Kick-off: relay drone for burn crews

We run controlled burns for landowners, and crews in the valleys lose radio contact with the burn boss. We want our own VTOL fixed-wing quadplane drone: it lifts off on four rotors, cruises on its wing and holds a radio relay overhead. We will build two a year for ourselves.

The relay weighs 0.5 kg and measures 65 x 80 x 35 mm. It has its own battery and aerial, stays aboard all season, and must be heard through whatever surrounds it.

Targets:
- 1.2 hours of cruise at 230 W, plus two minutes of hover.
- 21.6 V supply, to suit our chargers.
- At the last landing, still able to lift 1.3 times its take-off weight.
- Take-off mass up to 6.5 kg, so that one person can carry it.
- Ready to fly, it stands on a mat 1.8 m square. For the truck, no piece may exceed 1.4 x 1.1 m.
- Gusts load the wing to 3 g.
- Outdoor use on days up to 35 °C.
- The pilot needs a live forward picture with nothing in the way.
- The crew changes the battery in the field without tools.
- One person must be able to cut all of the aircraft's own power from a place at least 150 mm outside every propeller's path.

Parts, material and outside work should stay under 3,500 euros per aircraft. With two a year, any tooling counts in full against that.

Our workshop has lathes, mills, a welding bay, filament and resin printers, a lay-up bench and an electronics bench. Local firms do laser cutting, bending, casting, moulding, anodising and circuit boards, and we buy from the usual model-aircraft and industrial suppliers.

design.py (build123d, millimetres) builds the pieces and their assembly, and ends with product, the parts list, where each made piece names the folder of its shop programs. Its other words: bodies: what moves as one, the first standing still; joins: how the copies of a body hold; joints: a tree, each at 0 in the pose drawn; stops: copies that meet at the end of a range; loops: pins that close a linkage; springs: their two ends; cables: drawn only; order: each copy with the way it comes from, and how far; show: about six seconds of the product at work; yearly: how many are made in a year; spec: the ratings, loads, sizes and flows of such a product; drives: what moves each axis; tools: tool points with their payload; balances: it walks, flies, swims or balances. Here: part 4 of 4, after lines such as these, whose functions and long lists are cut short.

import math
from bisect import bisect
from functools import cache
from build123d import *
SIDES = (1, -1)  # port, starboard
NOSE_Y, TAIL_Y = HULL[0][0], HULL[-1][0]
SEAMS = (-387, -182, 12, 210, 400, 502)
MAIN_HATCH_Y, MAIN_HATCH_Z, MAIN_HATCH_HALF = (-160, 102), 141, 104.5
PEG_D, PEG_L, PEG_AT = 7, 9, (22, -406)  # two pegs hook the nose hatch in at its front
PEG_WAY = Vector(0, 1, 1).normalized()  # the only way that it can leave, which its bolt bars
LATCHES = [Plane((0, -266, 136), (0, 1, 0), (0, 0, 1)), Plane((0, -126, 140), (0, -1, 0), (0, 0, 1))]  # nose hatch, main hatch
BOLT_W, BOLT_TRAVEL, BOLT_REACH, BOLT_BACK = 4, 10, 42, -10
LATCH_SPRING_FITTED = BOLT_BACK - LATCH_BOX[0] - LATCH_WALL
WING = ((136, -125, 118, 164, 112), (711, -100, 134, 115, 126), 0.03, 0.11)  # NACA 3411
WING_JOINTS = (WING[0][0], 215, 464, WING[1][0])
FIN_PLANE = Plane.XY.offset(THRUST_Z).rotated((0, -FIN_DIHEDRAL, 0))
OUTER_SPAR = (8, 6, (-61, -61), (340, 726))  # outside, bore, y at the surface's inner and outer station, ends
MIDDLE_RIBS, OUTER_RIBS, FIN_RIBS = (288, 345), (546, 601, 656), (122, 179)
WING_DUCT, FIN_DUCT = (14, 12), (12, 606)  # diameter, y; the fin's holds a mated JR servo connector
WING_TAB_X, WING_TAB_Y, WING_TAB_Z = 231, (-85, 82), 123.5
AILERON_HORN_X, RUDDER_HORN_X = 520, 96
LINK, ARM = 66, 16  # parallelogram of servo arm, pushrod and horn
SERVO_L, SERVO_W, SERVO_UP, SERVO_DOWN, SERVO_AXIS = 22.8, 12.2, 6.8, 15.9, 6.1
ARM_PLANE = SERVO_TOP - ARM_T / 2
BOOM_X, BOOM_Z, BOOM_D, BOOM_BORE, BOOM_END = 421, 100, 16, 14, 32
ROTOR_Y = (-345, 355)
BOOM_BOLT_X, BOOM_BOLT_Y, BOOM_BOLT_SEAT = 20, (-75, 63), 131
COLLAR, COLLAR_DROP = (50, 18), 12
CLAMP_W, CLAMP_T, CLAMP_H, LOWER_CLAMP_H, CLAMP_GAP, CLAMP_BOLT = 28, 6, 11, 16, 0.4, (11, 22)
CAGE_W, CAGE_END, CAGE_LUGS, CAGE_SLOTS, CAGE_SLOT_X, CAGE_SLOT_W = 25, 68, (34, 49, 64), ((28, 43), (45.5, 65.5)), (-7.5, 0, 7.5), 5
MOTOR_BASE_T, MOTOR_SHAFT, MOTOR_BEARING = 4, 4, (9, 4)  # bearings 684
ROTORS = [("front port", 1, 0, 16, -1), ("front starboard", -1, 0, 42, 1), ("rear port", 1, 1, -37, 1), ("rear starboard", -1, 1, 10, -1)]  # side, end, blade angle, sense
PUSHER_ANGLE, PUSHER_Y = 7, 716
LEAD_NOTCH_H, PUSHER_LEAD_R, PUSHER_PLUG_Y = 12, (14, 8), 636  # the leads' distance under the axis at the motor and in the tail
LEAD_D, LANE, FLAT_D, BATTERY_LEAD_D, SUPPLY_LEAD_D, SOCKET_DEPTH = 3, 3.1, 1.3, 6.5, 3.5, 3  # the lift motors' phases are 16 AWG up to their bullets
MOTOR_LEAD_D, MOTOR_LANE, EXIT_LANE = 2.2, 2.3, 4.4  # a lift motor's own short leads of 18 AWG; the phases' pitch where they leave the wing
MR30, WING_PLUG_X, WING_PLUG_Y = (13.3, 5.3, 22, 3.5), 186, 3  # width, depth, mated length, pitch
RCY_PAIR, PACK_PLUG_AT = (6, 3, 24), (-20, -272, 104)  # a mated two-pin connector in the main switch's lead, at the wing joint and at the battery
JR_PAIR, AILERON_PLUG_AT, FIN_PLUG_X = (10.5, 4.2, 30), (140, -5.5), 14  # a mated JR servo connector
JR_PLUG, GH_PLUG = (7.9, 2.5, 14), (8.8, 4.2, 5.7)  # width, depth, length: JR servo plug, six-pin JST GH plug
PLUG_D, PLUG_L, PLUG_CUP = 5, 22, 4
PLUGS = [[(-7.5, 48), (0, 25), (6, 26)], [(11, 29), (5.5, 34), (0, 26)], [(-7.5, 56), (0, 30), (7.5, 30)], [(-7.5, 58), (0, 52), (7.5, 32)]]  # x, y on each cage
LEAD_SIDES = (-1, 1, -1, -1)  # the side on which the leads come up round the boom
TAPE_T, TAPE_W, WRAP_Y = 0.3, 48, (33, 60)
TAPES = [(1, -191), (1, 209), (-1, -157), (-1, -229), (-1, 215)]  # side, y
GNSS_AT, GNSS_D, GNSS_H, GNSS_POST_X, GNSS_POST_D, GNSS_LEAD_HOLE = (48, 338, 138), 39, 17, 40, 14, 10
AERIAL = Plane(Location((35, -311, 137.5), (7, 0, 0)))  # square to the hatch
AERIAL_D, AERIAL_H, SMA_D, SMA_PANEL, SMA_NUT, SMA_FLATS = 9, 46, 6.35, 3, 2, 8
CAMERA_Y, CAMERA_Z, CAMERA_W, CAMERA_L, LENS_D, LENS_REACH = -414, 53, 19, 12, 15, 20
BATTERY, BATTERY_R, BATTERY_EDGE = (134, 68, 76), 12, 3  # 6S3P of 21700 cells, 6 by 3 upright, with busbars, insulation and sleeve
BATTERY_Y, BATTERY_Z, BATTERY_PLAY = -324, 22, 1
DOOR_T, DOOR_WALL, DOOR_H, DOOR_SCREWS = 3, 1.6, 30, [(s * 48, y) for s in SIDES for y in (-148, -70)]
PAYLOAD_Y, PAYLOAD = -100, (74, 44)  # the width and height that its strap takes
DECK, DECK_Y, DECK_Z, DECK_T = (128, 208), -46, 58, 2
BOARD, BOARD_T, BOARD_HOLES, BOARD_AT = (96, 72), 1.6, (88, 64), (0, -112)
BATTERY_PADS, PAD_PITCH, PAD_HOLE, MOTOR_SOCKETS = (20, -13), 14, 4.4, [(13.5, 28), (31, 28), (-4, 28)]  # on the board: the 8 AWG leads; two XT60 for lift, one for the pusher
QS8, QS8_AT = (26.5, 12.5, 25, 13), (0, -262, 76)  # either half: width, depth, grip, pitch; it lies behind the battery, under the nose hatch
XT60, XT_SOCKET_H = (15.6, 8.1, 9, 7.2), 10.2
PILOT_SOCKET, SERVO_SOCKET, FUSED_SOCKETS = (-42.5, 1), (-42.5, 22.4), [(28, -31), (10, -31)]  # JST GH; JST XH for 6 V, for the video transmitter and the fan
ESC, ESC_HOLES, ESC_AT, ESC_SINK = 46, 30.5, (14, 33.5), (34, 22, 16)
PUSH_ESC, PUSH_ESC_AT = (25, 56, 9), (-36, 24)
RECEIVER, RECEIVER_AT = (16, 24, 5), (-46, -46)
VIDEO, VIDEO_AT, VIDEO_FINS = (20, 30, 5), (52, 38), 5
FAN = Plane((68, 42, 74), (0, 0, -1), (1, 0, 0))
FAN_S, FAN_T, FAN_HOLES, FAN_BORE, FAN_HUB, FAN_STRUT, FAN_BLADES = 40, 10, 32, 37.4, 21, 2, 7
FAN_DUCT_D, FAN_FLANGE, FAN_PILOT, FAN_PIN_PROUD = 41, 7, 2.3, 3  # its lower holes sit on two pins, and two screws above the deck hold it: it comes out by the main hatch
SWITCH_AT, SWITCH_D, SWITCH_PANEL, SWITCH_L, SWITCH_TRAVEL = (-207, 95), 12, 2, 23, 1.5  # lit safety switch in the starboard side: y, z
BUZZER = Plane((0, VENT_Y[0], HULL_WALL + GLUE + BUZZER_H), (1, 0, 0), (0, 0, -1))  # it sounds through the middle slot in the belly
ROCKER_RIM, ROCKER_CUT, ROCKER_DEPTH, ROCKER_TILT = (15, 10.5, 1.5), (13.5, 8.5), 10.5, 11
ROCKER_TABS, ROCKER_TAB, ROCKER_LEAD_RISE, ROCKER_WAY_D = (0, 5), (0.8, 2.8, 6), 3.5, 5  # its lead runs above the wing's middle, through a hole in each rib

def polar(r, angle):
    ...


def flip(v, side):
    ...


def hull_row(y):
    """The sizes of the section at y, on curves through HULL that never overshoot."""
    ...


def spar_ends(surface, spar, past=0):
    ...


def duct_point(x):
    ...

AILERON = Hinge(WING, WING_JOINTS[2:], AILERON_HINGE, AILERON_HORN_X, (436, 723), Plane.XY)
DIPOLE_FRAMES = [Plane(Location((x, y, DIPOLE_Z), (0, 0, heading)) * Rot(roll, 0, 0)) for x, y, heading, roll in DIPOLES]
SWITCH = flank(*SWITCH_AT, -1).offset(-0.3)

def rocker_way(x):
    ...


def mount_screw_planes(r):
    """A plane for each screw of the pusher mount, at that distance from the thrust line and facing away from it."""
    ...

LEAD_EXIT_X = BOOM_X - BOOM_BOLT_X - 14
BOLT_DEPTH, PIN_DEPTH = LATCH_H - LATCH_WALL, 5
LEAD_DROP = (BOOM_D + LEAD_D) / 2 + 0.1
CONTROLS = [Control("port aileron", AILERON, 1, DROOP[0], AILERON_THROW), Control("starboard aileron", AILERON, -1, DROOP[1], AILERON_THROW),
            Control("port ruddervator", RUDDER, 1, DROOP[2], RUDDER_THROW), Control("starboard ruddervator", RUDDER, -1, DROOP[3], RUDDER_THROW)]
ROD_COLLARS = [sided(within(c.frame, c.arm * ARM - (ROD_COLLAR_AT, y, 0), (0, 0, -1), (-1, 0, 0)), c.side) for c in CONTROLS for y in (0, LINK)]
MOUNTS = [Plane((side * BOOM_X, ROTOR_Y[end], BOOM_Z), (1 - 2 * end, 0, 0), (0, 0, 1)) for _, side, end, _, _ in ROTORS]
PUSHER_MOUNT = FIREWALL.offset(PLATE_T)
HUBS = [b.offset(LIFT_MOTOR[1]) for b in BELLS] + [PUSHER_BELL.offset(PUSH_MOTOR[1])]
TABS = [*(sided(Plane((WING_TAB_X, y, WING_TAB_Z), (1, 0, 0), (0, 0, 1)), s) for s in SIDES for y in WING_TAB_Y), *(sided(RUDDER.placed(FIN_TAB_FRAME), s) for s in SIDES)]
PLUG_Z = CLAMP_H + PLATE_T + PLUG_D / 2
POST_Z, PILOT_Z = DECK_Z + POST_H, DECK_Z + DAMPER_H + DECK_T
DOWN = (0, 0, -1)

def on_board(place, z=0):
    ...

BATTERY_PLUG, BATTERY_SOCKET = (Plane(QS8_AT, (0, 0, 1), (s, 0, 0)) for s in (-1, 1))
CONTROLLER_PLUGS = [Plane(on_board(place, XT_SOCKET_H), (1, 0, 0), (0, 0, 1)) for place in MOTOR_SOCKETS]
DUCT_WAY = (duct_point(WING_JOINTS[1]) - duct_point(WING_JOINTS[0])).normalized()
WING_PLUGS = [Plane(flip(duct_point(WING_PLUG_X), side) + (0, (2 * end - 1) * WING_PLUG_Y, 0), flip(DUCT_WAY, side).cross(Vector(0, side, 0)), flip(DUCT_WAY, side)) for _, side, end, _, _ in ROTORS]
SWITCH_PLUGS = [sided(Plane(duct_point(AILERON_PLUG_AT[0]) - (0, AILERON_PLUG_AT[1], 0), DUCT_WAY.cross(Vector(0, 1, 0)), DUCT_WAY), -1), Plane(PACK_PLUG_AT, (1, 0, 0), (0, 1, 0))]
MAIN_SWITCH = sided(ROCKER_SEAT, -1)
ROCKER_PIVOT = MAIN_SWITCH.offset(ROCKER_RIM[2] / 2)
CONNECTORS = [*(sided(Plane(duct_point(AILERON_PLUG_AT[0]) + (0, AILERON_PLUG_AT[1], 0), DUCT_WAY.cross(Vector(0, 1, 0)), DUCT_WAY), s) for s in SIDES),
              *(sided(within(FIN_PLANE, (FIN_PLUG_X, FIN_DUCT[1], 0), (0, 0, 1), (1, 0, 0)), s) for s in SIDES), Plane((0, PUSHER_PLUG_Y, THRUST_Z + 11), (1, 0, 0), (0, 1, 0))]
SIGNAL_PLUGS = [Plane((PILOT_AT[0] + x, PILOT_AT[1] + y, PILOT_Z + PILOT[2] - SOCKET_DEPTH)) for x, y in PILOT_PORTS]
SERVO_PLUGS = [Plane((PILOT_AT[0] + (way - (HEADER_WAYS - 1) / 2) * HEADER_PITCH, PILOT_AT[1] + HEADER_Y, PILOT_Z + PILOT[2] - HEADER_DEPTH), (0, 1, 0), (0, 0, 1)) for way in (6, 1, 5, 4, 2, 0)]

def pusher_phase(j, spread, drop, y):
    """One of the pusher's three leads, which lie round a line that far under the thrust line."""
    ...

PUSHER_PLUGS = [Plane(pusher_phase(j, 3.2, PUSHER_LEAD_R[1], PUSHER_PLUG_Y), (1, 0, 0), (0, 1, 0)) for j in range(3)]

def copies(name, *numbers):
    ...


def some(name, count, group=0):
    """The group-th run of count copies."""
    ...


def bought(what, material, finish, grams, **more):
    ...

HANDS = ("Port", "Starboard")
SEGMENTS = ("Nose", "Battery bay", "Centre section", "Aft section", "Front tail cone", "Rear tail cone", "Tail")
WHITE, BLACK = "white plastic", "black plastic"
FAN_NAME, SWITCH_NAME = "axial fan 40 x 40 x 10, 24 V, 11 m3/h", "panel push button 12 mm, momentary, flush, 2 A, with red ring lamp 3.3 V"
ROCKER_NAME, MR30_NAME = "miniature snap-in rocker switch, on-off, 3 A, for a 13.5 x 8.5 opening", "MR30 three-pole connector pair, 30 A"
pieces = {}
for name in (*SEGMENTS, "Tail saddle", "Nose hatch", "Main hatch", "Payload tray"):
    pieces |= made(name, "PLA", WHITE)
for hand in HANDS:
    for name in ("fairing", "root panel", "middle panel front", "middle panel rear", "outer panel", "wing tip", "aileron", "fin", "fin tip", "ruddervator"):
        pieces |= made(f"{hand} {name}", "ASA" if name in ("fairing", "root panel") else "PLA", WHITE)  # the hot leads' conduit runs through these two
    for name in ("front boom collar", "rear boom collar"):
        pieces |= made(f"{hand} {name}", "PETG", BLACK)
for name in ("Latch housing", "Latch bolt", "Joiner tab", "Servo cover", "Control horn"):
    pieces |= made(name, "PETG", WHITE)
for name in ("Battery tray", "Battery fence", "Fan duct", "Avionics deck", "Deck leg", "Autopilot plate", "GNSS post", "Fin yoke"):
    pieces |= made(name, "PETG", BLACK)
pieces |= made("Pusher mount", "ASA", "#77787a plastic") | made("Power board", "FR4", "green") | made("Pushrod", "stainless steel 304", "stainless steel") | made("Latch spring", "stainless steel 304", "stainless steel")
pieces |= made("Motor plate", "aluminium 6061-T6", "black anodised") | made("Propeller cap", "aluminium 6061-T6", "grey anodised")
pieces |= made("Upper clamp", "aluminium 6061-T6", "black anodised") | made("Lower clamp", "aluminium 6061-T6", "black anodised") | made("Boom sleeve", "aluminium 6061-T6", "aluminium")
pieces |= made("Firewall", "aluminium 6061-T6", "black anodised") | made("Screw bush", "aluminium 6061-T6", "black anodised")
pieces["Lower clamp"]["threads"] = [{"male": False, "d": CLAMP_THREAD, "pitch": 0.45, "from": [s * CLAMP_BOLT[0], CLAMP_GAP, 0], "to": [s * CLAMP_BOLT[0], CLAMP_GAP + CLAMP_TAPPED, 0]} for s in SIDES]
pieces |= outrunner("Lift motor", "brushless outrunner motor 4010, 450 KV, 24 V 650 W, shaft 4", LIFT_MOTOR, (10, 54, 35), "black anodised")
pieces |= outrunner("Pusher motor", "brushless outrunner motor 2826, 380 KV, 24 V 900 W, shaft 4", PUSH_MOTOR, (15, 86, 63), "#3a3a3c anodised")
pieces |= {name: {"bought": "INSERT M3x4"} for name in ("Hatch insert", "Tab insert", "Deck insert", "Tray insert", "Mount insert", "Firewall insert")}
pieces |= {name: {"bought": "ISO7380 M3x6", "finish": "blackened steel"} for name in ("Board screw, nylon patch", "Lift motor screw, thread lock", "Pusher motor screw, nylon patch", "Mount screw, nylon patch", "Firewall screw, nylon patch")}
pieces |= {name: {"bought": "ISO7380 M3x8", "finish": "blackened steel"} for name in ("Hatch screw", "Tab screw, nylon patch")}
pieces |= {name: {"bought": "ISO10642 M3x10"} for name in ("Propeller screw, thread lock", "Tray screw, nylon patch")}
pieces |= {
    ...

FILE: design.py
    "Battery connector": bought("QS8-S anti-spark connector pair, 180 A for a minute, 110 A lasting", "pa6 and brass", BLACK, 35),
    "Signal plug": bought("JST GH six-pin plug", "pbt and bronze", WHITE, 0.2),
    "Servo plug": bought("JR three-pin servo plug", "pbt and bronze", BLACK, 0.4),
    "Servo connector": bought("JR three-pin servo connector pair, latching", "pbt and bronze", BLACK, 1.2),
    "Fan frame": bought(FAN_NAME, "pbt, glass-filled", BLACK, 9.9),
    "Fan rotor": bought(FAN_NAME, "pbt, glass-filled", "dark grey plastic", 6.8),
    "Safety switch": bought(SWITCH_NAME, "stainless steel 304", "stainless steel", 5, threads=[{"male": True, "d": SWITCH_D, "pitch": 0.75, "from": [0, 0, 0], "to": [0, 0, -12]}]),
    "Safety button": bought(SWITCH_NAME, "stainless steel 304", "stainless steel", 0.8),
    "Safety lamp": bought(SWITCH_NAME, "polycarbonate", "#e0302a plastic", 0.1),
    "Buzzer": bought("piezo buzzer 12 x 9.5 with leads, 5 V, 85 dB", "pbt and brass", BLACK, 1.5),
    "Main switch": bought(ROCKER_NAME, "pa66", BLACK, 1.4),
    "Main switch rocker": bought(ROCKER_NAME, "pa66", BLACK, 0.5),
    "Switch connector": bought("JST RCY two-pin connector pair, keyed", "pa66 and brass", "#c8322c plastic", 0.8),
    "Safety switch nut": bought(SWITCH_NAME, "brass", "nickel", 1.1, threads=[{"male": False, "d": SWITCH_D, "pitch": 0.75, "from": [0, 0, -SWITCH_PANEL], "to": [0, 0, -SWITCH_PANEL - 3]}]),
    "Pusher encoder": bought("absolute magnetic encoder 12 mm, 5 V, PWM output", "FR4", "green", 0.6),
    "Encoder magnet": bought("neodymium disc magnet 4 x 2, magnetised across", "neodymium", "nickel", 0.2),
    "Payload strap": bought("hook-and-loop strap 16 x 300", "fabric", "#c8322c fabric", 3),
    "Controller plug": bought("XT60 plug on a speed controller's leads, 60 A", "pa6 and brass", "#e8b923 plastic", 3.5),
    "Wing plug": bought(MR30_NAME, "pa6 and brass", "#e8b923 plastic", 1.3),
    "Wing socket": bought(MR30_NAME, "pa6 and brass", "#e8b923 plastic", 1.3),
    "Pusher plug": bought("bullet connector pair 3.5 mm, 40 A, in heat-shrink sleeve", "brass in polyolefin", BLACK, 1.6),
    "Battery strap": bought("hook-and-loop strap 16 x 400", "fabric", "#c8322c fabric", 4),
    "Lift speed controller": bought("four-channel brushless speed controller 4 x 45 A, 6S, sensorless, with heat sink", "FR4 and aluminium", "black anodised", 36),
    "Pusher speed controller": bought("brushless speed controller 60 A, 6S, field-oriented, with encoder input and propeller parking", "FR4 and aluminium", BLACK, 45),
    "Autopilot": bought("flight controller 5 V 2 W with two IMUs, barometer and 14 outputs", "ABS and FR4", "#3a3a3c plastic", 40),
    "Receiver": bought("2.4 GHz diversity control and telemetry receiver 5 V", "FR4", BLACK, 3),
    "Video transmitter": bought("5.8 GHz video transmitter 7 to 36 V 4 W, with heat sink and a 5 V output", "FR4 and aluminium", "black anodised", 12),
    "Camera": bought("FPV camera 19 x 19, 5 V, M12 lens", "ABS and glass", BLACK, 9),
    "GNSS receiver": bought("GNSS receiver with antenna and compass, 5 V", "ASA and FR4", BLACK, 24),
    "Aerial socket": bought("SMA bulkhead socket on coaxial lead", "brass", "brass", 3, threads=[{"male": True, "d": SMA_D, "pitch": 0.7, "from": [0, 0, 0], "to": [0, 0, SMA_PANEL + SMA_NUT + 5]}]),
    "Aerial nut": bought("SMA bulkhead nut 1/4-36", "brass", "brass", 0.4, threads=[{"male": False, "d": SMA_D, "pitch": 0.7, "from": [0, 0, 0], "to": [0, 0, SMA_NUT]}]),
    "Stub aerial": bought("5.8 GHz stub antenna, SMA", "TPU and brass", BLACK, 6, threads=[{"male": False, "d": SMA_D, "pitch": 0.7, "from": [0, 0, 0], "to": [0, 0, 6]}]),
    "Dipole": bought("2.4 GHz T dipole antenna on coaxial lead", "copper in PVC", BLACK, 1),
    "Damper": bought("anti-vibration damper ball 10 x 9", "silicone", "#5b9bd5 rubber", 0.7),
}

PROPELLERS = ["Propeller CW-1", "Propeller CCW-1", "Propeller CCW-2", "Propeller CW-2", "Pusher propeller-1"]
BELL_COPIES = [*some("Lift motor bell", 4), "Pusher motor bell-1"]
SURFACES = ["Port aileron-1", "Starboard aileron-1", "Port ruddervator-1", "Starboard ruddervator-1"]
SPINNERS = [f"{r[0]} rotor" for r in ROTORS] + ["pusher"]
HATCHES = ("nose hatch", "main hatch")
bodies, joints, loops, drives, joins, stops, springs = {"airframe": ["Centre section-1"]}, [], [], [], [], [], []

for k, name in enumerate(SPINNERS):
    bodies[name] = [BELL_COPIES[k], PROPELLERS[k], f"Propeller cap-{k + 1}", *some("Propeller screw, thread lock", 2, k)]
    joints.append({"name": name, "type": "hinge", "on": "airframe", "moves": name, "at": HUBS[k].origin, "axis": HUBS[k].z_dir})
    drives.append({"joint": name, "by": [f"Lift motor base-{k + 1}", BELL_COPIES[k]], "rated": 0.4, "peak": 0.54, "speed": 7400 * 6, "brake": False})
# The pusher's disc reaches below the belly: it runs only in flight, and its controller holds the blades level by the encoder for take-off and landing
drives[-1] |= {"by": ["Pusher motor base-1", "Pusher motor bell-1"], "rated": 0.5, "peak": 0.9, "speed": 6600 * 6}
bodies["pusher"].append("Encoder magnet-1")
bodies |= {"fan": ["Fan rotor-1"], "safety button": ["Safety button-1"], "main switch": ["Main switch rocker-1"]}
joints += [{"name": "fan", "type": "hinge", "on": "airframe", "moves": "fan", "at": FAN.origin, "axis": FAN.z_dir},
           {"name": "safety button", "type": "slide", "on": "airframe", "moves": "safety button", "at": SWITCH.origin, "axis": -SWITCH.z_dir, "range": [0, SWITCH_TRAVEL]},
           {"name": "main switch", "type": "hinge", "on": "airframe", "moves": "main switch", "at": ROCKER_PIVOT.origin, "axis": ROCKER_PIVOT.y_dir, "range": [0, 2 * ROCKER_TILT]}]

for k, c in enumerate(CONTROLS, 1):
    servo, link, travel = f"{c.name} servo", f"{c.name} pushrod", [c.droop - c.throw, c.droop + c.throw]
    bodies |= {c.name: [SURFACES[k - 1], f"Control horn-{k}", *some("Hinge bush", 2, k - 1)], servo: [f"Servo output-{k}", f"Servo arm-{k}"], link: [f"Pushrod-{k}", *some("Pushrod collar", 2, k - 1), *some("Grub screw, thread lock", 2, k - 1)]}
    joints += [{"name": c.name, "type": "hinge", "on": "airframe", "moves": c.name, "at": c.point((0, 0, 0)), "axis": c.axis, "range": travel},
               {"name": servo, "type": "hinge", "on": "airframe", "moves": servo, "at": c.point((0, -LINK, 0)), "axis": c.axis, "range": travel},
               {"name": link, "type": "hinge", "on": servo, "moves": link, "at": c.point(c.arm * ARM - (0, LINK, 0)), "axis": c.axis}]
    loops.append({"between": [link, c.name], "at": c.point(c.arm * ARM), "axis": c.axis})
    drives.append({"joint": servo, "by": [f"Servo case-{k}", f"Servo output-{k}"], "rated": 0.13, "peak": 0.38, "speed": 460, "brake": False})
    joins += [[part, SURFACES[k - 1], "glue"] for part in bodies[c.name][1:]]

# The hatches lift off once their bolts are drawn back and the main one is unscrewed; they are listed with the airframe
for k, (hatch, latch) in enumerate(zip(HATCHES, LATCHES), 1):
    name, lid = f"{hatch} latch", f"{hatch.capitalize()}-1"
    bodies[name] = [f"Latch bolt-{k}"]
    joints.append({"name": name, "type": "slide", "on": "airframe", "moves": name, "at": latch.origin, "axis": -latch.x_dir, "range": [0, BOLT_TRAVEL]})
    stops += [{"joint": name, "at": 0, "between": [f"Latch bolt-{k}", f"Latch housing-{k}"]}, {"joint": name, "at": BOLT_TRAVEL, "between": [f"Latch bolt-{k}", lid]}]
    springs.append({"copy": f"Latch spring-{k}", "from": ["airframe", latch.from_local_coords((BOLT_BACK - LATCH_SPRING_FITTED, 0, -BOLT_DEPTH / 2))], "to": [name, latch.from_local_coords((BOLT_BACK, 0, -BOLT_DEPTH / 2))]})
    joins.append([f"Latch housing-{k}", lid, "glue"])


def glue(*names):
    """Each to the next."""
    names = [n if n[-1].isdigit() else f"{n}-1" for n in names]
    joins.extend([a, b, "glue"] for a, b in zip(names, names[1:]))


glue(*SEGMENTS, "Tail saddle")
glue("Fin yoke", "Tail")
glue("Main spar", "Centre section")
glue("Rear spar", "Aft section")
for k, name in enumerate(SEGMENTS[1:]):
    for pin_copy in some("Alignment pin", 2, k):
        glue(pin_copy, name)
for k, hand in enumerate(HANDS):
    n = k + 1
    glue("Centre section", f"{hand} fairing", f"{hand} root panel", "Main spar")
    glue("Aft section", f"{hand} fairing")
    glue(f"{hand} root panel", "Rear spar", f"{hand} fairing", "Main spar")
    glue(f"Outer spar-{n}", f"{hand} middle panel front", f"{hand} middle panel rear", f"{hand} outer panel", f"{hand} wing tip", f"Aileron hinge rod-{n}", f"{hand} middle panel rear")
    glue(f"{hand} middle panel front", f"{hand} outer panel")
    glue(f"Joiner tab-{2 * k + 1}", f"{hand} root panel", f"Joiner tab-{2 * k + 2}")
    glue(f"Joiner tab-{5 + k}", "Tail", f"Fin spar-{n}", "Fin yoke")
    glue(f"Screw bush-{5 + k}", f"{hand} fin", f"{hand} fin tip", f"Ruddervator hinge rod-{n}")  # the ruddervator slides off its rod once the fin is off
    glue(f"Hinge bush-{9 + k}", "Tail")
    glue(f"Screw bush-{7 + k}", "Main hatch")
    for j, end in enumerate(("front", "rear")):
        upper, lower = (some("Boom sleeve", 2, 2 * k + j + level) for level in (0, 4))
        joins += [[part, f"{hand} middle panel {end}-1", "glue"] for part in (f"Screw bush-{2 * k + j + 1}", *upper)] + [[part, f"{hand} {end} boom collar-1", "glue"] for part in lower]
    for pin_copy in some("Alignment pin", 2, len(SEAMS) + k):
        glue(pin_copy, f"{hand} middle panel front")
    glue("Avionics deck", f"Deck leg-{n}", "Centre section")
    glue(f"Dipole-{n}", "Centre section")
    joins += [[f"Battery strap-{n}", "Battery-1", "tie"], [f"Battery strap-{n}", "Battery tray-1", "tie"]]  # the straps close by hook and loop
    joins += [[f"{hand} {end} boom collar-1", f"Boom-{n}", how] for end in ("front", "rear") for how in ("glue", "clamp")]
for k, (_, side, _, _, _) in enumerate(ROTORS):
    joins += [[part, f"Boom-{1 + (side < 0)}", "clamp"] for part in some("Upper clamp", 2, k) + some("Lower clamp", 2, k)]
joins += [[f"Boom tape-{k}", f"Boom-{1 + (side < 0)}", "glue"] for k, (side, _) in enumerate(TAPES, 1)] + [["Cage tape-1", "Boom-1", "glue"]]  # by the tape's own adhesive
joins += [[f"Tab insert-{k}", f"Joiner tab-{k}", "press"] for k in range(1, 7)] + [[part, "Avionics deck-1", "press"] for part in some("Deck insert", 8)]
joins += [["Hatch insert-1", "Centre section-1", "press"], ["Hatch insert-2", "Aft section-1", "press"]]
joins += [[part, "Centre section-1", "press"] for part in some("Tray insert", 4)] + [[part, "Pusher mount-1", "press"] for part in some("Mount insert", 4) + some("Firewall insert", 3)]
joins += [[part, "Autopilot-1", "press"] for part in some("Servo plug", 6)]  # their contacts grip the header's pins
joins += [["Payload strap-1", "Payload tray-1", "tie"], ["Main switch-1", "Starboard outer panel-1", "snap"]]
joins += [[part, other, "snap"] for part in some("Damper", 4) for other in ("Avionics deck-1", "Autopilot plate-1")]  # their rubber heads are pulled through the holes
glue("Battery fence", "Battery tray", "Battery bay")
glue("Fan duct", "Aft section")
FAN_PIN_COPIES = some("Alignment pin", 2, len(SEAMS) + len(SIDES))
glue(FAN_PIN_COPIES[0], "Fan duct", FAN_PIN_COPIES[1])
glue("Pusher encoder", "Firewall")
glue("Encoder magnet", "Pusher motor bell")
glue("Camera", "Nose")  # hot melt
glue("GNSS receiver", "GNSS post", "Front tail cone")
glue("Buzzer", "Battery bay")
glue("Autopilot", "Autopilot plate")  # this and the next three stick on foam tape, and peel off to be changed
glue("Receiver", "Avionics deck", "Video transmitter")
glue("Pusher speed controller", "Avionics deck")


def put(names, way=None, travel=30, **more):
    names = [names] if isinstance(names, str) else names
    names = [n if n[0] == "@" or n[-1].isdigit() else f"{n}-1" for n in names]
    return {"put": names, **({"from": list(Vector(way)), "travel": travel} if way is not None else {}), **more}


def group(name, steps, way, travel, **more):
    return [{"group": name, "steps": steps}, put(f"@{name}", way, travel, **more)]


UP, AFT, FORE, SIDEWAYS = (0, 0, 1), (0, 1, 0), (0, -1, 0), (1, 0, 0)

def servo_steps(k):
    c, n = CONTROLS[k], k + 1
    out, below = flip(c.frame.x_dir, c.side), flip(-c.frame.z_dir, c.side)
    steps = [put([f"Servo case-{n}", f"Servo output-{n}", f"Servo arm-{n}"]), put(f"Servo cover-{n}", below, 30), put(some("Servo screw", 2, k), out, 10)]
    return [*group(f"{c.name} servo", steps, below, 25), put(some("Cover screw", 2, k), below, 10)]


def surface_steps(k, hinge_rod):
    c, n = CONTROLS[k], k + 1
    out = flip(c.frame.x_dir, c.side)
    steps = [put(SURFACES[k]), put(f"Control horn-{n}", c.point(c.arm) - c.point((0, 0, 0)), 15), put(f"Hinge bush-{2 * n - 1}", -out, 10), put(f"Hinge bush-{2 * n}", out, 10)]
    return [*group(c.name, steps, flip(c.frame.y_dir, c.side), 40), put(hinge_rod, out, 300), put(f"Pushrod-{n}", out, 10),
            put(some("Pushrod collar", 2, k), -out, 8), put(some("Grub screw, thread lock", 2, k), ROD_COLLARS[2 * k].x_dir, 5)]


def tab_steps(k, way):
    return group(f"tab {k}", [put(f"Joiner tab-{k}"), put(f"Tab insert-{k}", TABS[k - 1].z_dir, 8)], way, 45)


def motor_parts(name, k):
    return [f"{name} base-{k + 1}", f"{name} stator-{k + 1}", f"{name} bell-{k + 1}", *some(f"{name} bearing", 2, k)]


def mount_steps(k):
    motor = [put(f"Motor plate-{k + 1}"), put(motor_parts("Lift motor", k), UP, 15), put(some("Lift motor screw, thread lock", 4, k), DOWN, 10)]
    return [put(some("Upper clamp", 2, k), UP, 15), put(some("Lower clamp", 2, k), DOWN, 15), *group(f"{ROTORS[k][0]} motor", motor, UP, 20), put(some("Clamp bolt, thread lock", 4, k), UP, 25)]


def hatch_steps(k, name):
    return [put(name), put(f"Latch bolt-{k}", DOWN, 25), put(f"Latch spring-{k}", DOWN, 15), put(f"Latch housing-{k}", DOWN, 15)]


order = [put("Centre section"), put("Hatch insert-1", UP, 10), put(some("Tray insert", 4), DOWN, 10)]
order.append({"group": "tail", "steps": [put("Tail"), put("Fin yoke", path=[[0, -4, -12], [0, -135, -4]])]})
for k, name, way in ((2, "Aft section", AFT), (3, "Front tail cone", AFT), (4, "Rear tail cone", AFT), (5, "@tail", AFT), (1, "Battery bay", FORE)):
    order += [put(some("Alignment pin", 2, k), way, 10), put(name, way, 20)]
order += [put("Hatch insert-2", UP, 10), put("Tail saddle", UP, 15), put(some("Alignment pin", 2, 0), FORE, 10)]
order += group("nose", [put("Nose"), put("Camera", AFT, 50)], FORE, 20)
order += group("battery tray", [put("Battery tray"), put("Battery fence", UP, 10)], None, 0, path=[[0, 15, 8], [0, 0, 130]])
order += [put(["Safety switch", "Safety button", "Safety lamp"], SWITCH.z_dir, 30), put("Safety switch nut", -SWITCH.z_dir, 25), put("GNSS post", UP, 30), put("GNSS receiver", UP, 10)]
order += [put("Buzzer", path=[[0, 0, 30], [0, -40, 0], [0, 0, 130]])]
order += group("fan duct", [put("Fan duct"), put(FAN_PIN_COPIES, -FAN.z_dir, 10)], None, 0, path=[[-30, 0, 0], [0, 0, 110]])
order += group("avionics", [
    put("Avionics deck"), put(some("Deck leg", 2), DOWN, 10), put(some("Deck insert", 8), UP, 8), put(["Power board", "Lift speed controller"], UP, 10), put(some("Board screw, nylon patch", 8), UP, 10),
    put(["Pusher speed controller", "Receiver", "Video transmitter"], UP, 10), put(some("Damper", 4), UP, 10), put("Autopilot plate", UP, 10), put("Autopilot", UP, 10)], UP, 160)
order += [*(put(name, UP, 12) for name in some("Servo plug", 6)), put(some("Signal plug", 6), UP, 10), put([*some("Pusher plug", 3), "Servo connector-5"], AFT, 70)]
order += group("pusher drive", [
    put("Pusher mount"), *(put(name, place.z_dir, 8) for name, place in zip(some("Mount insert", 4), mount_screw_planes(0))),
    put(some("Firewall insert", 3), AFT, 8), put("Firewall", AFT, 10), put(some("Firewall screw, nylon patch", 3), AFT, 10),
    put(motor_parts("Pusher motor", 0), AFT, 15), put(some("Pusher motor screw, nylon patch", 4), FORE, 55), put("Encoder magnet", FORE, 55), put("Pusher encoder", FORE, 55)], AFT, 30)
order += [put(name, place.z_dir, 10) for name, place in zip(some("Mount screw, nylon patch", 4), mount_screw_planes(0))]
order += [put(["Main spar", "Rear spar"], (1, 0, 0), 600)]  # glued into the fuselage's pads, they line up the fairings and root panels
for k, (hand, side) in enumerate(zip(HANDS, SIDES)):
    out, fin_out, duct_out = (side, 0, 0), TABS[4 + k].x_dir, flip(DUCT_WAY, side)
    order += [put(f"{hand} fairing", out, 400), put(f"{hand} root panel", out, 340), *tab_steps(2 * k + 1, out), *tab_steps(2 * k + 2, out)]
    order += [put([f"Servo connector-{k + 1}"] + ["Switch connector"] * (side < 0), duct_out, 85), *(put([f"Wing plug-{n}", f"Wing socket-{n}"], duct_out, 40) for n in (k + 1, k + 3))]
    order += [put(f"Servo connector-{k + 3}", flip(FIN_PLANE.x_dir, side), 40), *tab_steps(5 + k, fin_out), put(f"Fin spar-{k + 1}", fin_out, 50), put(f"Hinge bush-{9 + k}", fin_out, 10)]
    order += group(f"{hand} fin", [
        put(f"{hand} fin"), put(f"Screw bush-{5 + k}", TABS[4 + k].z_dir, 15), *servo_steps(2 + k), *surface_steps(2 + k, f"Ruddervator hinge rod-{k + 1}"), put(f"{hand} fin tip", fin_out, 20)], fin_out, 230)
    order += [put(f"Tab screw, nylon patch-{5 + k}", TABS[4 + k].z_dir, 15)]
for k, (hand, side) in enumerate(zip(HANDS, SIDES)):
    n, ends = k + 1, spar_ends(WING, OUTER_SPAR)
    spar_out = flip(ends[1] - ends[0], side).normalized()
    order += group(f"{hand} wing", [
        put(f"{hand} middle panel front"), put(some("Alignment pin", 2, len(SEAMS) + k), AFT, 10), put(f"{hand} middle panel rear", AFT, 20),
        put(f"Outer spar-{n}", spar_out, 140), put(f"{hand} outer panel", spar_out, 280), put(some("Screw bush", 2, k), UP, 25), put(some("Boom sleeve", 4, k), DOWN, 30),
        *servo_steps(k), *surface_steps(k, f"Aileron hinge rod-{n}"), put(f"{hand} wing tip", flip(AILERON.frame.x_dir, side), 20)], (side, 0, 0), 260)
    order += [put(some("Tab screw, nylon patch", 2, k), UP, 25)]
    out, inward = (side, 0, 0), (-side, 0, 0)
    pinch = [put(some("Pinch washer", 2, k), out, 20), put(some("Pinch bolt", 2, k), out, 45), put(some("Pinch washer", 2, k + 2), inward, 20), put(some("Pinch nut", 2, k), inward, 20)]
    order += group(f"{hand} boom", [put(f"Boom-{n}"), put(f"{hand} front boom collar", FORE, 320), put(f"{hand} rear boom collar", AFT, 340), *pinch, *mount_steps(k), *mount_steps(k + 2)], DOWN, 30)
    order += [put(some("Boom sleeve", 4, k + 2), DOWN, 30), put(some("Boom washer", 4, k), UP, 25), put(some("Boom bolt", 4, k), UP, 70), put(some("Boom washer", 4, k + 2), DOWN, 10), put(some("Boom nut", 4, k), DOWN, 10)]
order += [put(some("Red bullet plug", 3) + some("Blue bullet plug", 9), UP, 10), put([*some("Boom tape", 5), "Cage tape"], in_place="wound"), put("Dipole-1", UP, 15), put("Dipole-2", UP, 15)]
order += [put(some("Controller plug", 3), UP, 20), put(["Main switch", "Main switch rocker"], MAIN_SWITCH.z_dir, 25)]
order += [put(["Fan frame", "Fan rotor"], path=[[-FAN_PIN_PROUD - 0.4, 0, 0], [0, -43, 0], [0, 0, 110]]), put(some("Fan screw", 2), -FAN.z_dir, 20)]  # as it is changed: in the finished aircraft
order += group("payload", [put("Payload tray"), put("Payload strap", in_place="threaded")], DOWN, 55) + [put(some("Tray screw, nylon patch", 4), DOWN, 15)]
swing = {"at": [0, MAIN_HATCH_Y[0], hull_row(MAIN_HATCH_Y[0])[1]], "axis": [1, 0, 0], "angle": 6}
order += group("main hatch", [*hatch_steps(2, "Main hatch"), put(copies("Screw bush", 7, 8), UP, 15)], None, 0, turn=swing, path=[[0, BOLT_TRAVEL, 0], [0, 0, 40]]) + [put(some("Hatch screw", 2), UP, 15)]
order += [put("Battery", UP, 130), put(some("Battery strap", 2), in_place="threaded"), put(["Battery connector", "Switch connector-2"], UP, 90)]
order += group("nose hatch", [*hatch_steps(1, "Nose hatch"), put("Aerial socket", -AERIAL.z_dir, 15), put("Aerial nut", AERIAL.z_dir, 10), put("Stub aerial", AERIAL.z_dir, 10)],
               None, 0, path=[list(PEG_WAY * (PEG_L + PEG_D / 2)), [0, 0, 100]], aside={"Latch bolt-1": [0, -BOLT_TRAVEL, 0]})
for k, hub in enumerate(HUBS):
    order += [put(PROPELLERS[k], hub.z_dir, 15), put(f"Propeller cap-{k + 1}", hub.z_dir, 10), put(some("Propeller screw, thread lock", 2, k), hub.z_dir, 15)]


def lead(d, colour, *corners):
    """A cable along straight runs between these corners, bent round each at four diameters or as wide as the runs allow."""
    points = [Vector(p) for p in corners]
    ways, runs = zip(*(((b - a).normalized(), (b - a).length) for a, b in zip(points, points[1:])))
    turns = [0, *(math.tan(math.radians(a.get_angle(b)) / 2) for a, b in zip(ways, ways[1:])), 0]
    radii = [0.98 * run / max(a + b, 1e-6) for run, a, b in zip(runs, turns, turns[1:])]
    through = [(points[0], ways[0])]
    for k in range(1, len(points) - 1):
        reach = turns[k] * min(radii[k - 1], radii[k], max(4 * d, 1 / max(turns[k], 1e-6)))
        through += [(points[k] - ways[k - 1] * reach, ways[k - 1]), (points[k] + ways[k] * reach, ways[k])]
    through.append((points[-1], ways[-1]))
    return {"d": d, "finish": f"{colour} rubber", "through": [["airframe", [round(v, 2) for v in p], [round(v, 3) for v in way]] for p, way in through]}


def cores(d, colours, step, *corners):
    """A flat lead: its cores lie side by side in the direction of step, which may be given for each corner."""
    steps = step if isinstance(step, list) else [step] * len(corners)
    return [lead(d, colour, *(Vector(p) + Vector(s) * d * (k - (len(colours) - 1) / 2) for p, s in zip(corners, steps))) for k, colour in enumerate(colours)]


def arch(a, b, z):
    """Up out of one socket, across at the height z, and down into another."""
    return a, (a.X, a.Y, z), (b.X, b.Y, z), b


def in_duct(side, x, dy, dz=0):
    return flip(duct_point(x), side) + Vector(0, dy, dz)


def signal_plug(k):
    return SIGNAL_PLUGS[k].offset(GH_PLUG[2] - PLUG_CUP).origin


def servo_plug(k):
    return SERVO_PLUGS[k].offset(JR_PLUG[2] - PLUG_CUP).origin


def connector_ends(k, run=6):
    """The last run of the lead into a servo connector, and the first of the lead out of it."""
    return ([CONNECTORS[k].offset(z).origin for z in ends] for ends in ((-run, PLUG_CUP), (JR_PAIR[2] - PLUG_CUP, JR_PAIR[2] + run)))


def tail_loop(x):
    """Slack behind the main hatch, which lets a plug be drawn out of the tail."""
    return [(x, y, z) for y, z in ((95, 118), (150, 122), (165, 42))]


def rise(p, z):
    return p, (p.X, p.Y, z)


def lift_leads(k):
    """Three phases from the controller to the wing's plug, through the wing and along the boom to their bullets, and on to the motor."""
    _, side, end, _, _ = ROTORS[k]
    way, swing, mount = 2 * end - 1, LEAD_SIDES[k], MOUNTS[k]
    tape = min(abs(ROTOR_Y[end] - y) for s, y in TAPES if s == side and y * way > 0) - TAPE_W / 2 - 6
    room = tape - max(CAGE_END + 4, *(y + PLUG_L + 10 for _, y in PLUGS[k]))
    leads, flat, row = [], BOOM_Z - LEAD_DROP, way * LANE / 2
    for j, (x, y) in enumerate(PLUGS[k]):
        across_boom = swing * (1 - j) * LANE
        lane = across_boom * mount.x_dir.X * side / LANE  # 1 is outboard
        pad = Vector(ESC_AT[0] + side * (ESC / 2 - 3), ESC_AT[1] + way * 6 + lane * 4, POST_Z + BOARD_T)
        exit_ = in_duct(side, LEAD_EXIT_X + EXIT_LANE * lane, row, lane * LANE)
        # In the collar's slit the middle phase lies under the other two; beyond it they spread, and it rises between them
        low, spread = (flat - LANE * math.sin(math.radians(60)), 1.5 * COLLAR[1]) if j == 1 else (flat, 0.75 * COLLAR[1])
        on_boom = [(lane * LANE / 2, exit_.Y + way * (32 - lane), low), (lane * LANE / 2, BOOM_BOLT_Y[end] + way * spread, low), (lane * LANE, BOOM_BOLT_Y[end] + way * (spread + COLLAR[1]), flat)]
        back = 2 * j
        mounted = [(across_boom, tape - back, -LEAD_DROP), (swing * (13 + room / 8 + back), tape - back - 0.6 * room, -LEAD_DROP), (swing * (12 + j * LANE), tape - back - 0.8 * room, PLUG_Z + j * 2.6),
                   (x, max(v for _, v in PLUGS[k]) + PLUG_L + 2, PLUG_Z), (x, y + PLUG_L - PLUG_CUP, PLUG_Z)]
        inner, outer = ([WING_PLUGS[k].from_local_coords((lane * MR30[3], 0, z)) for z in ends] for ends in ((-6, PLUG_CUP), (MR30[2] - PLUG_CUP, MR30[2] + 3)))
        loop = [(side * (u + row), v + row, w + lane * LANE) for u, v, w in ((56, 88, 106), (80, 88, 106), (80, 36, 113))]  # lets the plug come 100 out of its conduit
        leads.append(lead(LEAD_D, "black", *rise(pad, 104 + 3 * lane), *loop, *(in_duct(side, u, row, lane * LANE) for u in (80 + row, WING_JOINTS[0], WING_PLUG_X - 16)), *inner))
        leads.append(lead(LEAD_D, "black", *outer, in_duct(side, WING_TAB_X - 4, row, lane * LANE), exit_, (exit_.X, exit_.Y, low),
                          *((side * (BOOM_X + u), v, w) for u, v, w in on_boom), *(mount.from_local_coords(p) for p in mounted)))
        into = math.copysign(MOTOR_LANE, PLUGS[k][0][0] - PLUGS[k][2][0]) * (1 - j)
        leads.append(lead(MOTOR_LEAD_D, "black", *(mount.from_local_coords((u, v, PLUG_Z)) for u, v in ((x, y + PLUG_CUP), (x, (y + CLAMP_BOLT[1]) / 2), (into, 19), (into, 10.5)))))
    return leads


def servo_lead(k):
    """An extension with slack from the autopilot to the connector at the wing's or the fin's joint, and the servo's own lead."""
    c, colours = CONTROLS[k], ("brown", "red", "orange")
    inner, outer = connector_ends(k, 4)
    flat, sideways = CONNECTORS[k].x_dir, (-c.side, 0, 0)
    if k < 2:
        loop = [(c.side * x, y, z) for x, y, z in ((45, -75, 114), (72, -75, 114), (72, -24, 115))]
        extension = cores(FLAT_D, colours, [AFT] * 2 + [UP] * 6, *rise(servo_plug(k), 112), *loop, in_duct(c.side, 72, AILERON_PLUG_AT[1]), *inner)
        past = [in_duct(c.side, x, dy) for x, dy in ((WING_PLUG_X - 2, -7.2), (WING_JOINTS[1] - 8, -7.2), (WING_JOINTS[1] - 1, -5.4), (WING_JOINTS[2] + 6, -4.4))]
        return extension + cores(FLAT_D, colours, UP, *outer, *past, *(c.point((-ARM_PLANE - SERVO_DOWN - d, -LINK, 0)) for d in (8, 0)))
    x = RUDDER_HORN_X - ARM_PLANE - SERVO_DOWN + 4
    in_fin = [flip(FIN_PLANE.from_local_coords(p), c.side) for p in ((6, SEAMS[5], 0), (6, FIN_DUCT[1], 0), (x, FIN_DUCT[1], 0))]
    extension = cores(FLAT_D, colours, [AFT] + [sideways] * 4 + [flat] * 3, *rise(servo_plug(k), 110), *tail_loop(c.side * 5), *in_fin[:2], inner[1])
    return extension + cores(FLAT_D, colours, flat, outer[0], in_fin[2], c.point((x - RUDDER_HORN_X, SERVO_AXIS - LINK, 0)))


def main_switch_lead():
    """Two cores from the battery's protection board to its connector, on with slack to the starboard wing's, and through that wing to the switch."""
    def ends(plug):
        return [[plug.offset(z).origin for z in pair] for pair in ((-4, PLUG_CUP), (RCY_PAIR[2] - PLUG_CUP, RCY_PAIR[2] + 4))]

    colours, (inner, outer), (to_pack, from_pack) = ("blue", "black"), ends(SWITCH_PLUGS[0]), ends(SWITCH_PLUGS[1])
    x, _, z = PACK_PLUG_AT
    tail = [(x, BATTERY_Y + BATTERY[1] / 2, z), to_pack[1]]
    loop = [(x, -195, z), (-78, -140, 100), (-78, 104, 96), (-88, 104, 118), (-88, WING_DUCT[1] - AILERON_PLUG_AT[1], inner[0].Z - 1.5)]
    past = [in_duct(-1, u, dy, dz) for u, dy, dz in ((WING_PLUG_X - 2, 7.2, 0), (WING_JOINTS[1] - 8, 7.2, 0), (WING_JOINTS[1] - 1, 5.4, 0), (LEAD_EXIT_X + 20, 5, 0))]
    way = [flip(rocker_way(u), -1) for u in (WING_JOINTS[2] - 4, OUTER_RIBS[-1] + 8)]
    leads = cores(1, colours, SIDEWAYS, *tail) + cores(1, colours, [SIDEWAYS] * 2 + [UP] * 6, from_pack[0], *loop, *inner)
    for k, (colour, u) in enumerate(zip(colours, ROCKER_TABS)):
        leads.append(lead(1, colour, *(p + (0, 0, k - 0.5) for p in (*outer, *past, *way)), MAIN_SWITCH.from_local_coords((u, 0, 1 - ROCKER_DEPTH - ROCKER_TAB[2])) + (ROCKER_TAB[1] / 2, 0, 0)))
    return leads


# Rails
#   21.6 V (25.2 V charged), 75 A lasting, 124 A for seconds, at which the autopilot limits it: battery with its own cut-out at 150 A -> 8 AWG -> QS8 anti-spark plug under the nose hatch
#     -> 8 AWG soldered to the power board -> 0.5 milliohm shunt -> three XT60 on 14 AWG, two of them for the lift controller
#   6 V, 3 A: fuse F1 and converter U2 on the power board -> the autopilot's servo header
#   5 V, 3 A: fuse F2 and converter U3 on the power board -> the autopilot alone, with its receiver and GNSS
#   21.6 V, 1 A each: fuse F3 -> video transmitter, which gives the camera its 5 V; fuse F4 -> fan
# Drives, sensors and their cables
#   four lift motors, 15 A in hover and 27 A at peak: one channel each of the lift controller (4 x 45 A), three 16 AWG phases through an MR30 at the wing joint
#     (of opposite gender for front and rear) and three bullets on the boom, then the motor's own leads in the rotor's wash; they are commutated without sensors; each lifts 30 N from 21 V up, and 25 N at 19 V
#   pusher motor, held by its controller (60 A) to 20 A lasting, which is its rated 0.5 N m, and to 36 A for ten seconds: three 14 AWG phases through three bullets in the tail;
#     its encoder: a three-core lead with a connector beside them
#   all five are braked electrically; the lift controller has a GH port of the autopilot, the pusher's a way of its header
#   four servos, 0.7 A stalled, each with its potentiometer: a way of the header each, and a flat three-core lead with a connector at the wing's or the fin's joint
#   battery current and voltage: U1 and a divider on the power board -> the autopilot's power port
#   GNSS and compass, receiver with its two dipoles: a GH port each; camera and stub aerial: video transmitter
#   stop: the main switch under the starboard wing's tip, on two cores with a connector at the wing joint and one at the battery, turns off the protection board's
#     transistors and so cuts every rail, whatever the autopilot does; closed is off, so a broken lead cuts nothing in flight; the QS8 is pulled after it
#   arming: the safety switch on the starboard side (GH port, four cores) only lets the transmitter arm the motors; its lamp blinks while they are barred and is steady
#     once they are not, and the buzzer (GH port) sounds at each change; the transmitter's motor-stop switch and a timeout after landing disarm them
cables = [c for k in range(4) for c in lift_leads(k) + servo_lead(k)] + main_switch_lead()
for pole, colour in ((-1, "red"), (1, "black")):
    plug_cup, socket_cup = (half.from_local_coords((-pole * QS8[3] / 2, 0, QS8[2] - PLUG_CUP)) for half in (BATTERY_PLUG, BATTERY_SOCKET))
    cables.append(lead(BATTERY_LEAD_D, colour, (-52, BATTERY_Y + BATTERY[1] / 2, plug_cup.Z), (-52, plug_cup.Y, plug_cup.Z), plug_cup))
    pad = on_board((BATTERY_PADS[0] + pole * PAD_PITCH / 2, BATTERY_PADS[1]))
    cables.append(lead(BATTERY_LEAD_D, colour, socket_cup, (56, socket_cup.Y, socket_cup.Z), (56, -212, socket_cup.Z), (pad.X, -168, 99 - 4 * pole), *rise(pad, 99 - 4 * pole)[::-1]))
    pads = [*(Vector(ESC_AT[0] + pole * 6 + dx, ESC_AT[1] - ESC / 2 + 4, POST_Z + BOARD_T) for dx in (-2, 2)), Vector(PUSH_ESC_AT[0] + pole * 4, PUSH_ESC_AT[1] - PUSH_ESC[1] / 2 + 4, DECK_Z + PUSH_ESC[2])]
    cables += [lead(SUPPLY_LEAD_D, colour, *arch(plug.from_local_coords((pole * XT60[3] / 2, 0, XT60[2] - PLUG_CUP)), pad, z)) for plug, pad, z in zip(CONTROLLER_PLUGS, pads, (115, 119, 117))]
for j, plug in enumerate(PUSHER_PLUGS):
    pad = Vector(PUSH_ESC_AT[0] + 5 * (j - 1), PUSH_ESC_AT[1] + PUSH_ESC[1] / 2, DECK_Z + PUSH_ESC[2] / 2)
    cables.append(lead(SUPPLY_LEAD_D, "black", pad, pad + (0, 30, 0), *tail_loop(pad.X + 12), (plug.origin.X, SEAMS[5], plug.origin.Z), plug.offset(PLUG_CUP).origin))
    in_mount = [pusher_phase(j, 2.05, drop, y) for drop, y in ((PUSHER_LEAD_R[1], TAIL_Y + 4), (PUSHER_LEAD_R[0], PUSHER_Y - 5), (PUSHER_LEAD_R[0], PUSHER_Y + MOTOR_BASE_T - 0.5))]
    cables.append(lead(SUPPLY_LEAD_D, "black", *(plug.offset(PLUG_L + d).origin for d in (-PLUG_CUP, 6)), *in_mount))
receiver, video, pusher_esc = Vector(*RECEIVER_AT, DECK_Z + RECEIVER[2]), Vector(*VIDEO_AT, DECK_Z + VIDEO[2]), Vector(*PUSH_ESC_AT, DECK_Z + PUSH_ESC[2])
to_encoder, at_encoder = connector_ends(4)
under_battery = [(0, y, z) for y, z in ((CAMERA_Y + CAMERA_L, CAMERA_Z), (-384, CAMERA_Z), (-376, 19), (-360, 15), (-280, 12))]
cables += [
    lead(3, "black", *arch(on_board(PILOT_SOCKET), signal_plug(0), 102)),
    *cores(1.6, ("red", "black"), AFT, *arch(on_board(SERVO_SOCKET), servo_plug(5), 106)),
    *cores(FLAT_D, ("red", "black"), SIDEWAYS, *rise(on_board(FUSED_SOCKETS[0]), 82), (56, -110, 82), *rise(video + (-3, -11, -SOCKET_DEPTH), 82)[::-1]),
    *cores(FLAT_D, ("red", "black"), SIDEWAYS, *rise(on_board(FUSED_SOCKETS[1]), 78), (FAN.origin.X + 1, -110, 78), FAN.from_local_coords((0, -FAN_S, 1)), FAN.from_local_coords((0, -FAN_S / 2, 1))),
    lead(3, "white", *arch(signal_plug(5), Vector(ESC_AT[0], ESC_AT[1] - ESC / 2 + 9, POST_Z + BOARD_T), 100)),
    *cores(FLAT_D, ("white", "black"), AFT, *arch(servo_plug(4), pusher_esc + (0, -16, 0), 102)),
    *cores(1, ("white", "red", "black"), SIDEWAYS, *rise(pusher_esc + (0, 22, 0), 100), *tail_loop(-12), (0, SEAMS[5], CONNECTORS[4].origin.Z), to_encoder[1]),
    *cores(1, ("white", "red", "black"), SIDEWAYS, *at_encoder, *(PUSHER_MOUNT.offset(BOARD_T + d).origin for d in (10, 0))),
    *cores(0.7, ("red", "yellow", "white", "black"), SIDEWAYS, *arch(signal_plug(2), receiver + (0, 8, -SOCKET_DEPTH), 96)),
    lead(3, "black", *rise(signal_plug(3), 104), (GNSS_POST_X - 14, 200, 106), (GNSS_POST_X, GNSS_AT[1], 100), (GNSS_POST_X, *GNSS_AT[1:])),
    *(lead(1, colour, *rise(signal_plug(1) + (*polar(0.8, 90 * k), 0), 110 + polar(1, 90 * k)[1]), (-30 + polar(1, 90 * k)[0], -170, 110 + polar(1, 90 * k)[1]),
           *(SWITCH.from_local_coords((*polar(2.5, 90 * k), -SWITCH_L - d)) for d in (14, 0))) for k, colour in enumerate(("red", "yellow", "white", "black"))),
    *cores(1, ("red", "black"), SIDEWAYS, *arch(signal_plug(4), BUZZER.origin, 94)),
    *cores(1, ("yellow", "red", "black"), SIDEWAYS, *under_battery, (70, -200, 64), (62, -140, 72), *rise(video + (2.5, -11, -SOCKET_DEPTH), 76)[::-1]),
    lead(1.8, "black", *rise(video + (0, 12, 0), 98), (72, -215, 102), (76, -232, 44), (76, -280, 44), (64, -284, 116), *(AERIAL.offset(-d).origin for d in (21, SMA_PANEL + 8))),  # a loop lets the hatch come off
    *(lead(1.4, "black", *rise(receiver + (s * 4, -9, 0), 108), frame.origin - frame.x_dir * 12, frame.origin) for s, frame in zip(SIDES, DIPOLE_FRAMES)),
]


def fly(rotors, pusher, ailerons, tail, seconds):
    move = {name: r[4] * 360 * rotors for name, r in zip(SPINNERS, ROTORS)} | {"pusher": -360 * pusher}
    move |= {f"{c.name} servo": c.droop + angle for c, angle in zip(CONTROLS, (*ailerons, *tail))}
    return {"move": move, "seconds": seconds, "steady": True}

product = {
    "name": "VTOL fixed-wing quadplane drone",
    "yearly": 2,
    "pieces": pieces,
    "bodies": bodies,
    "joins": joins,
    "joints": joints,
    "loops": loops,
    "stops": stops,
    "springs": springs,
    "drives": drives,
    "tools": [{"on": "Payload tray-1", "at": [0, PAYLOAD_Y, DOOR_T], "payload_kg": 0.5}],  # strapped in its tray, just ahead of the balance point
    "balances": True,
    "cables": cables,
    "order": order,
    "show": [fly(3, 0, (0, 0), (0, 0), 1.2), fly(6, 3, (0, 0), (15, 15), 1.2), fly(6, 6, (35, -35), (30, -30), 1), fly(6, 9, (-35, 35), (-30, 30), 1), fly(7, 11, (0, 0), (25, 25), 0.8), fly(10, 11, (0, 0), (0, 0), 1.2)],
    "spec": {"grams": 4600, "volts": 21.6, "watts": 230, "run_hours": 1.2, "use": "outdoor",  # watts in cruise; hovering with the payload takes about 1,080
             # full thrust of a rotor and of the pusher, an outer wing's lift at 3 g, and a fin's at full deflection; their twins bear the same
             "loads": [{"on": "Motor plate-1", "newtons": 30, "way": UP}, {"on": "Pusher mount-1", "newtons": 35, "way": FORE},
                       {"on": "Port outer panel-1", "newtons": 29, "way": UP}, {"on": "Port fin-1", "newtons": 13, "way": list(FIN_PLANE.z_dir)}]},
}
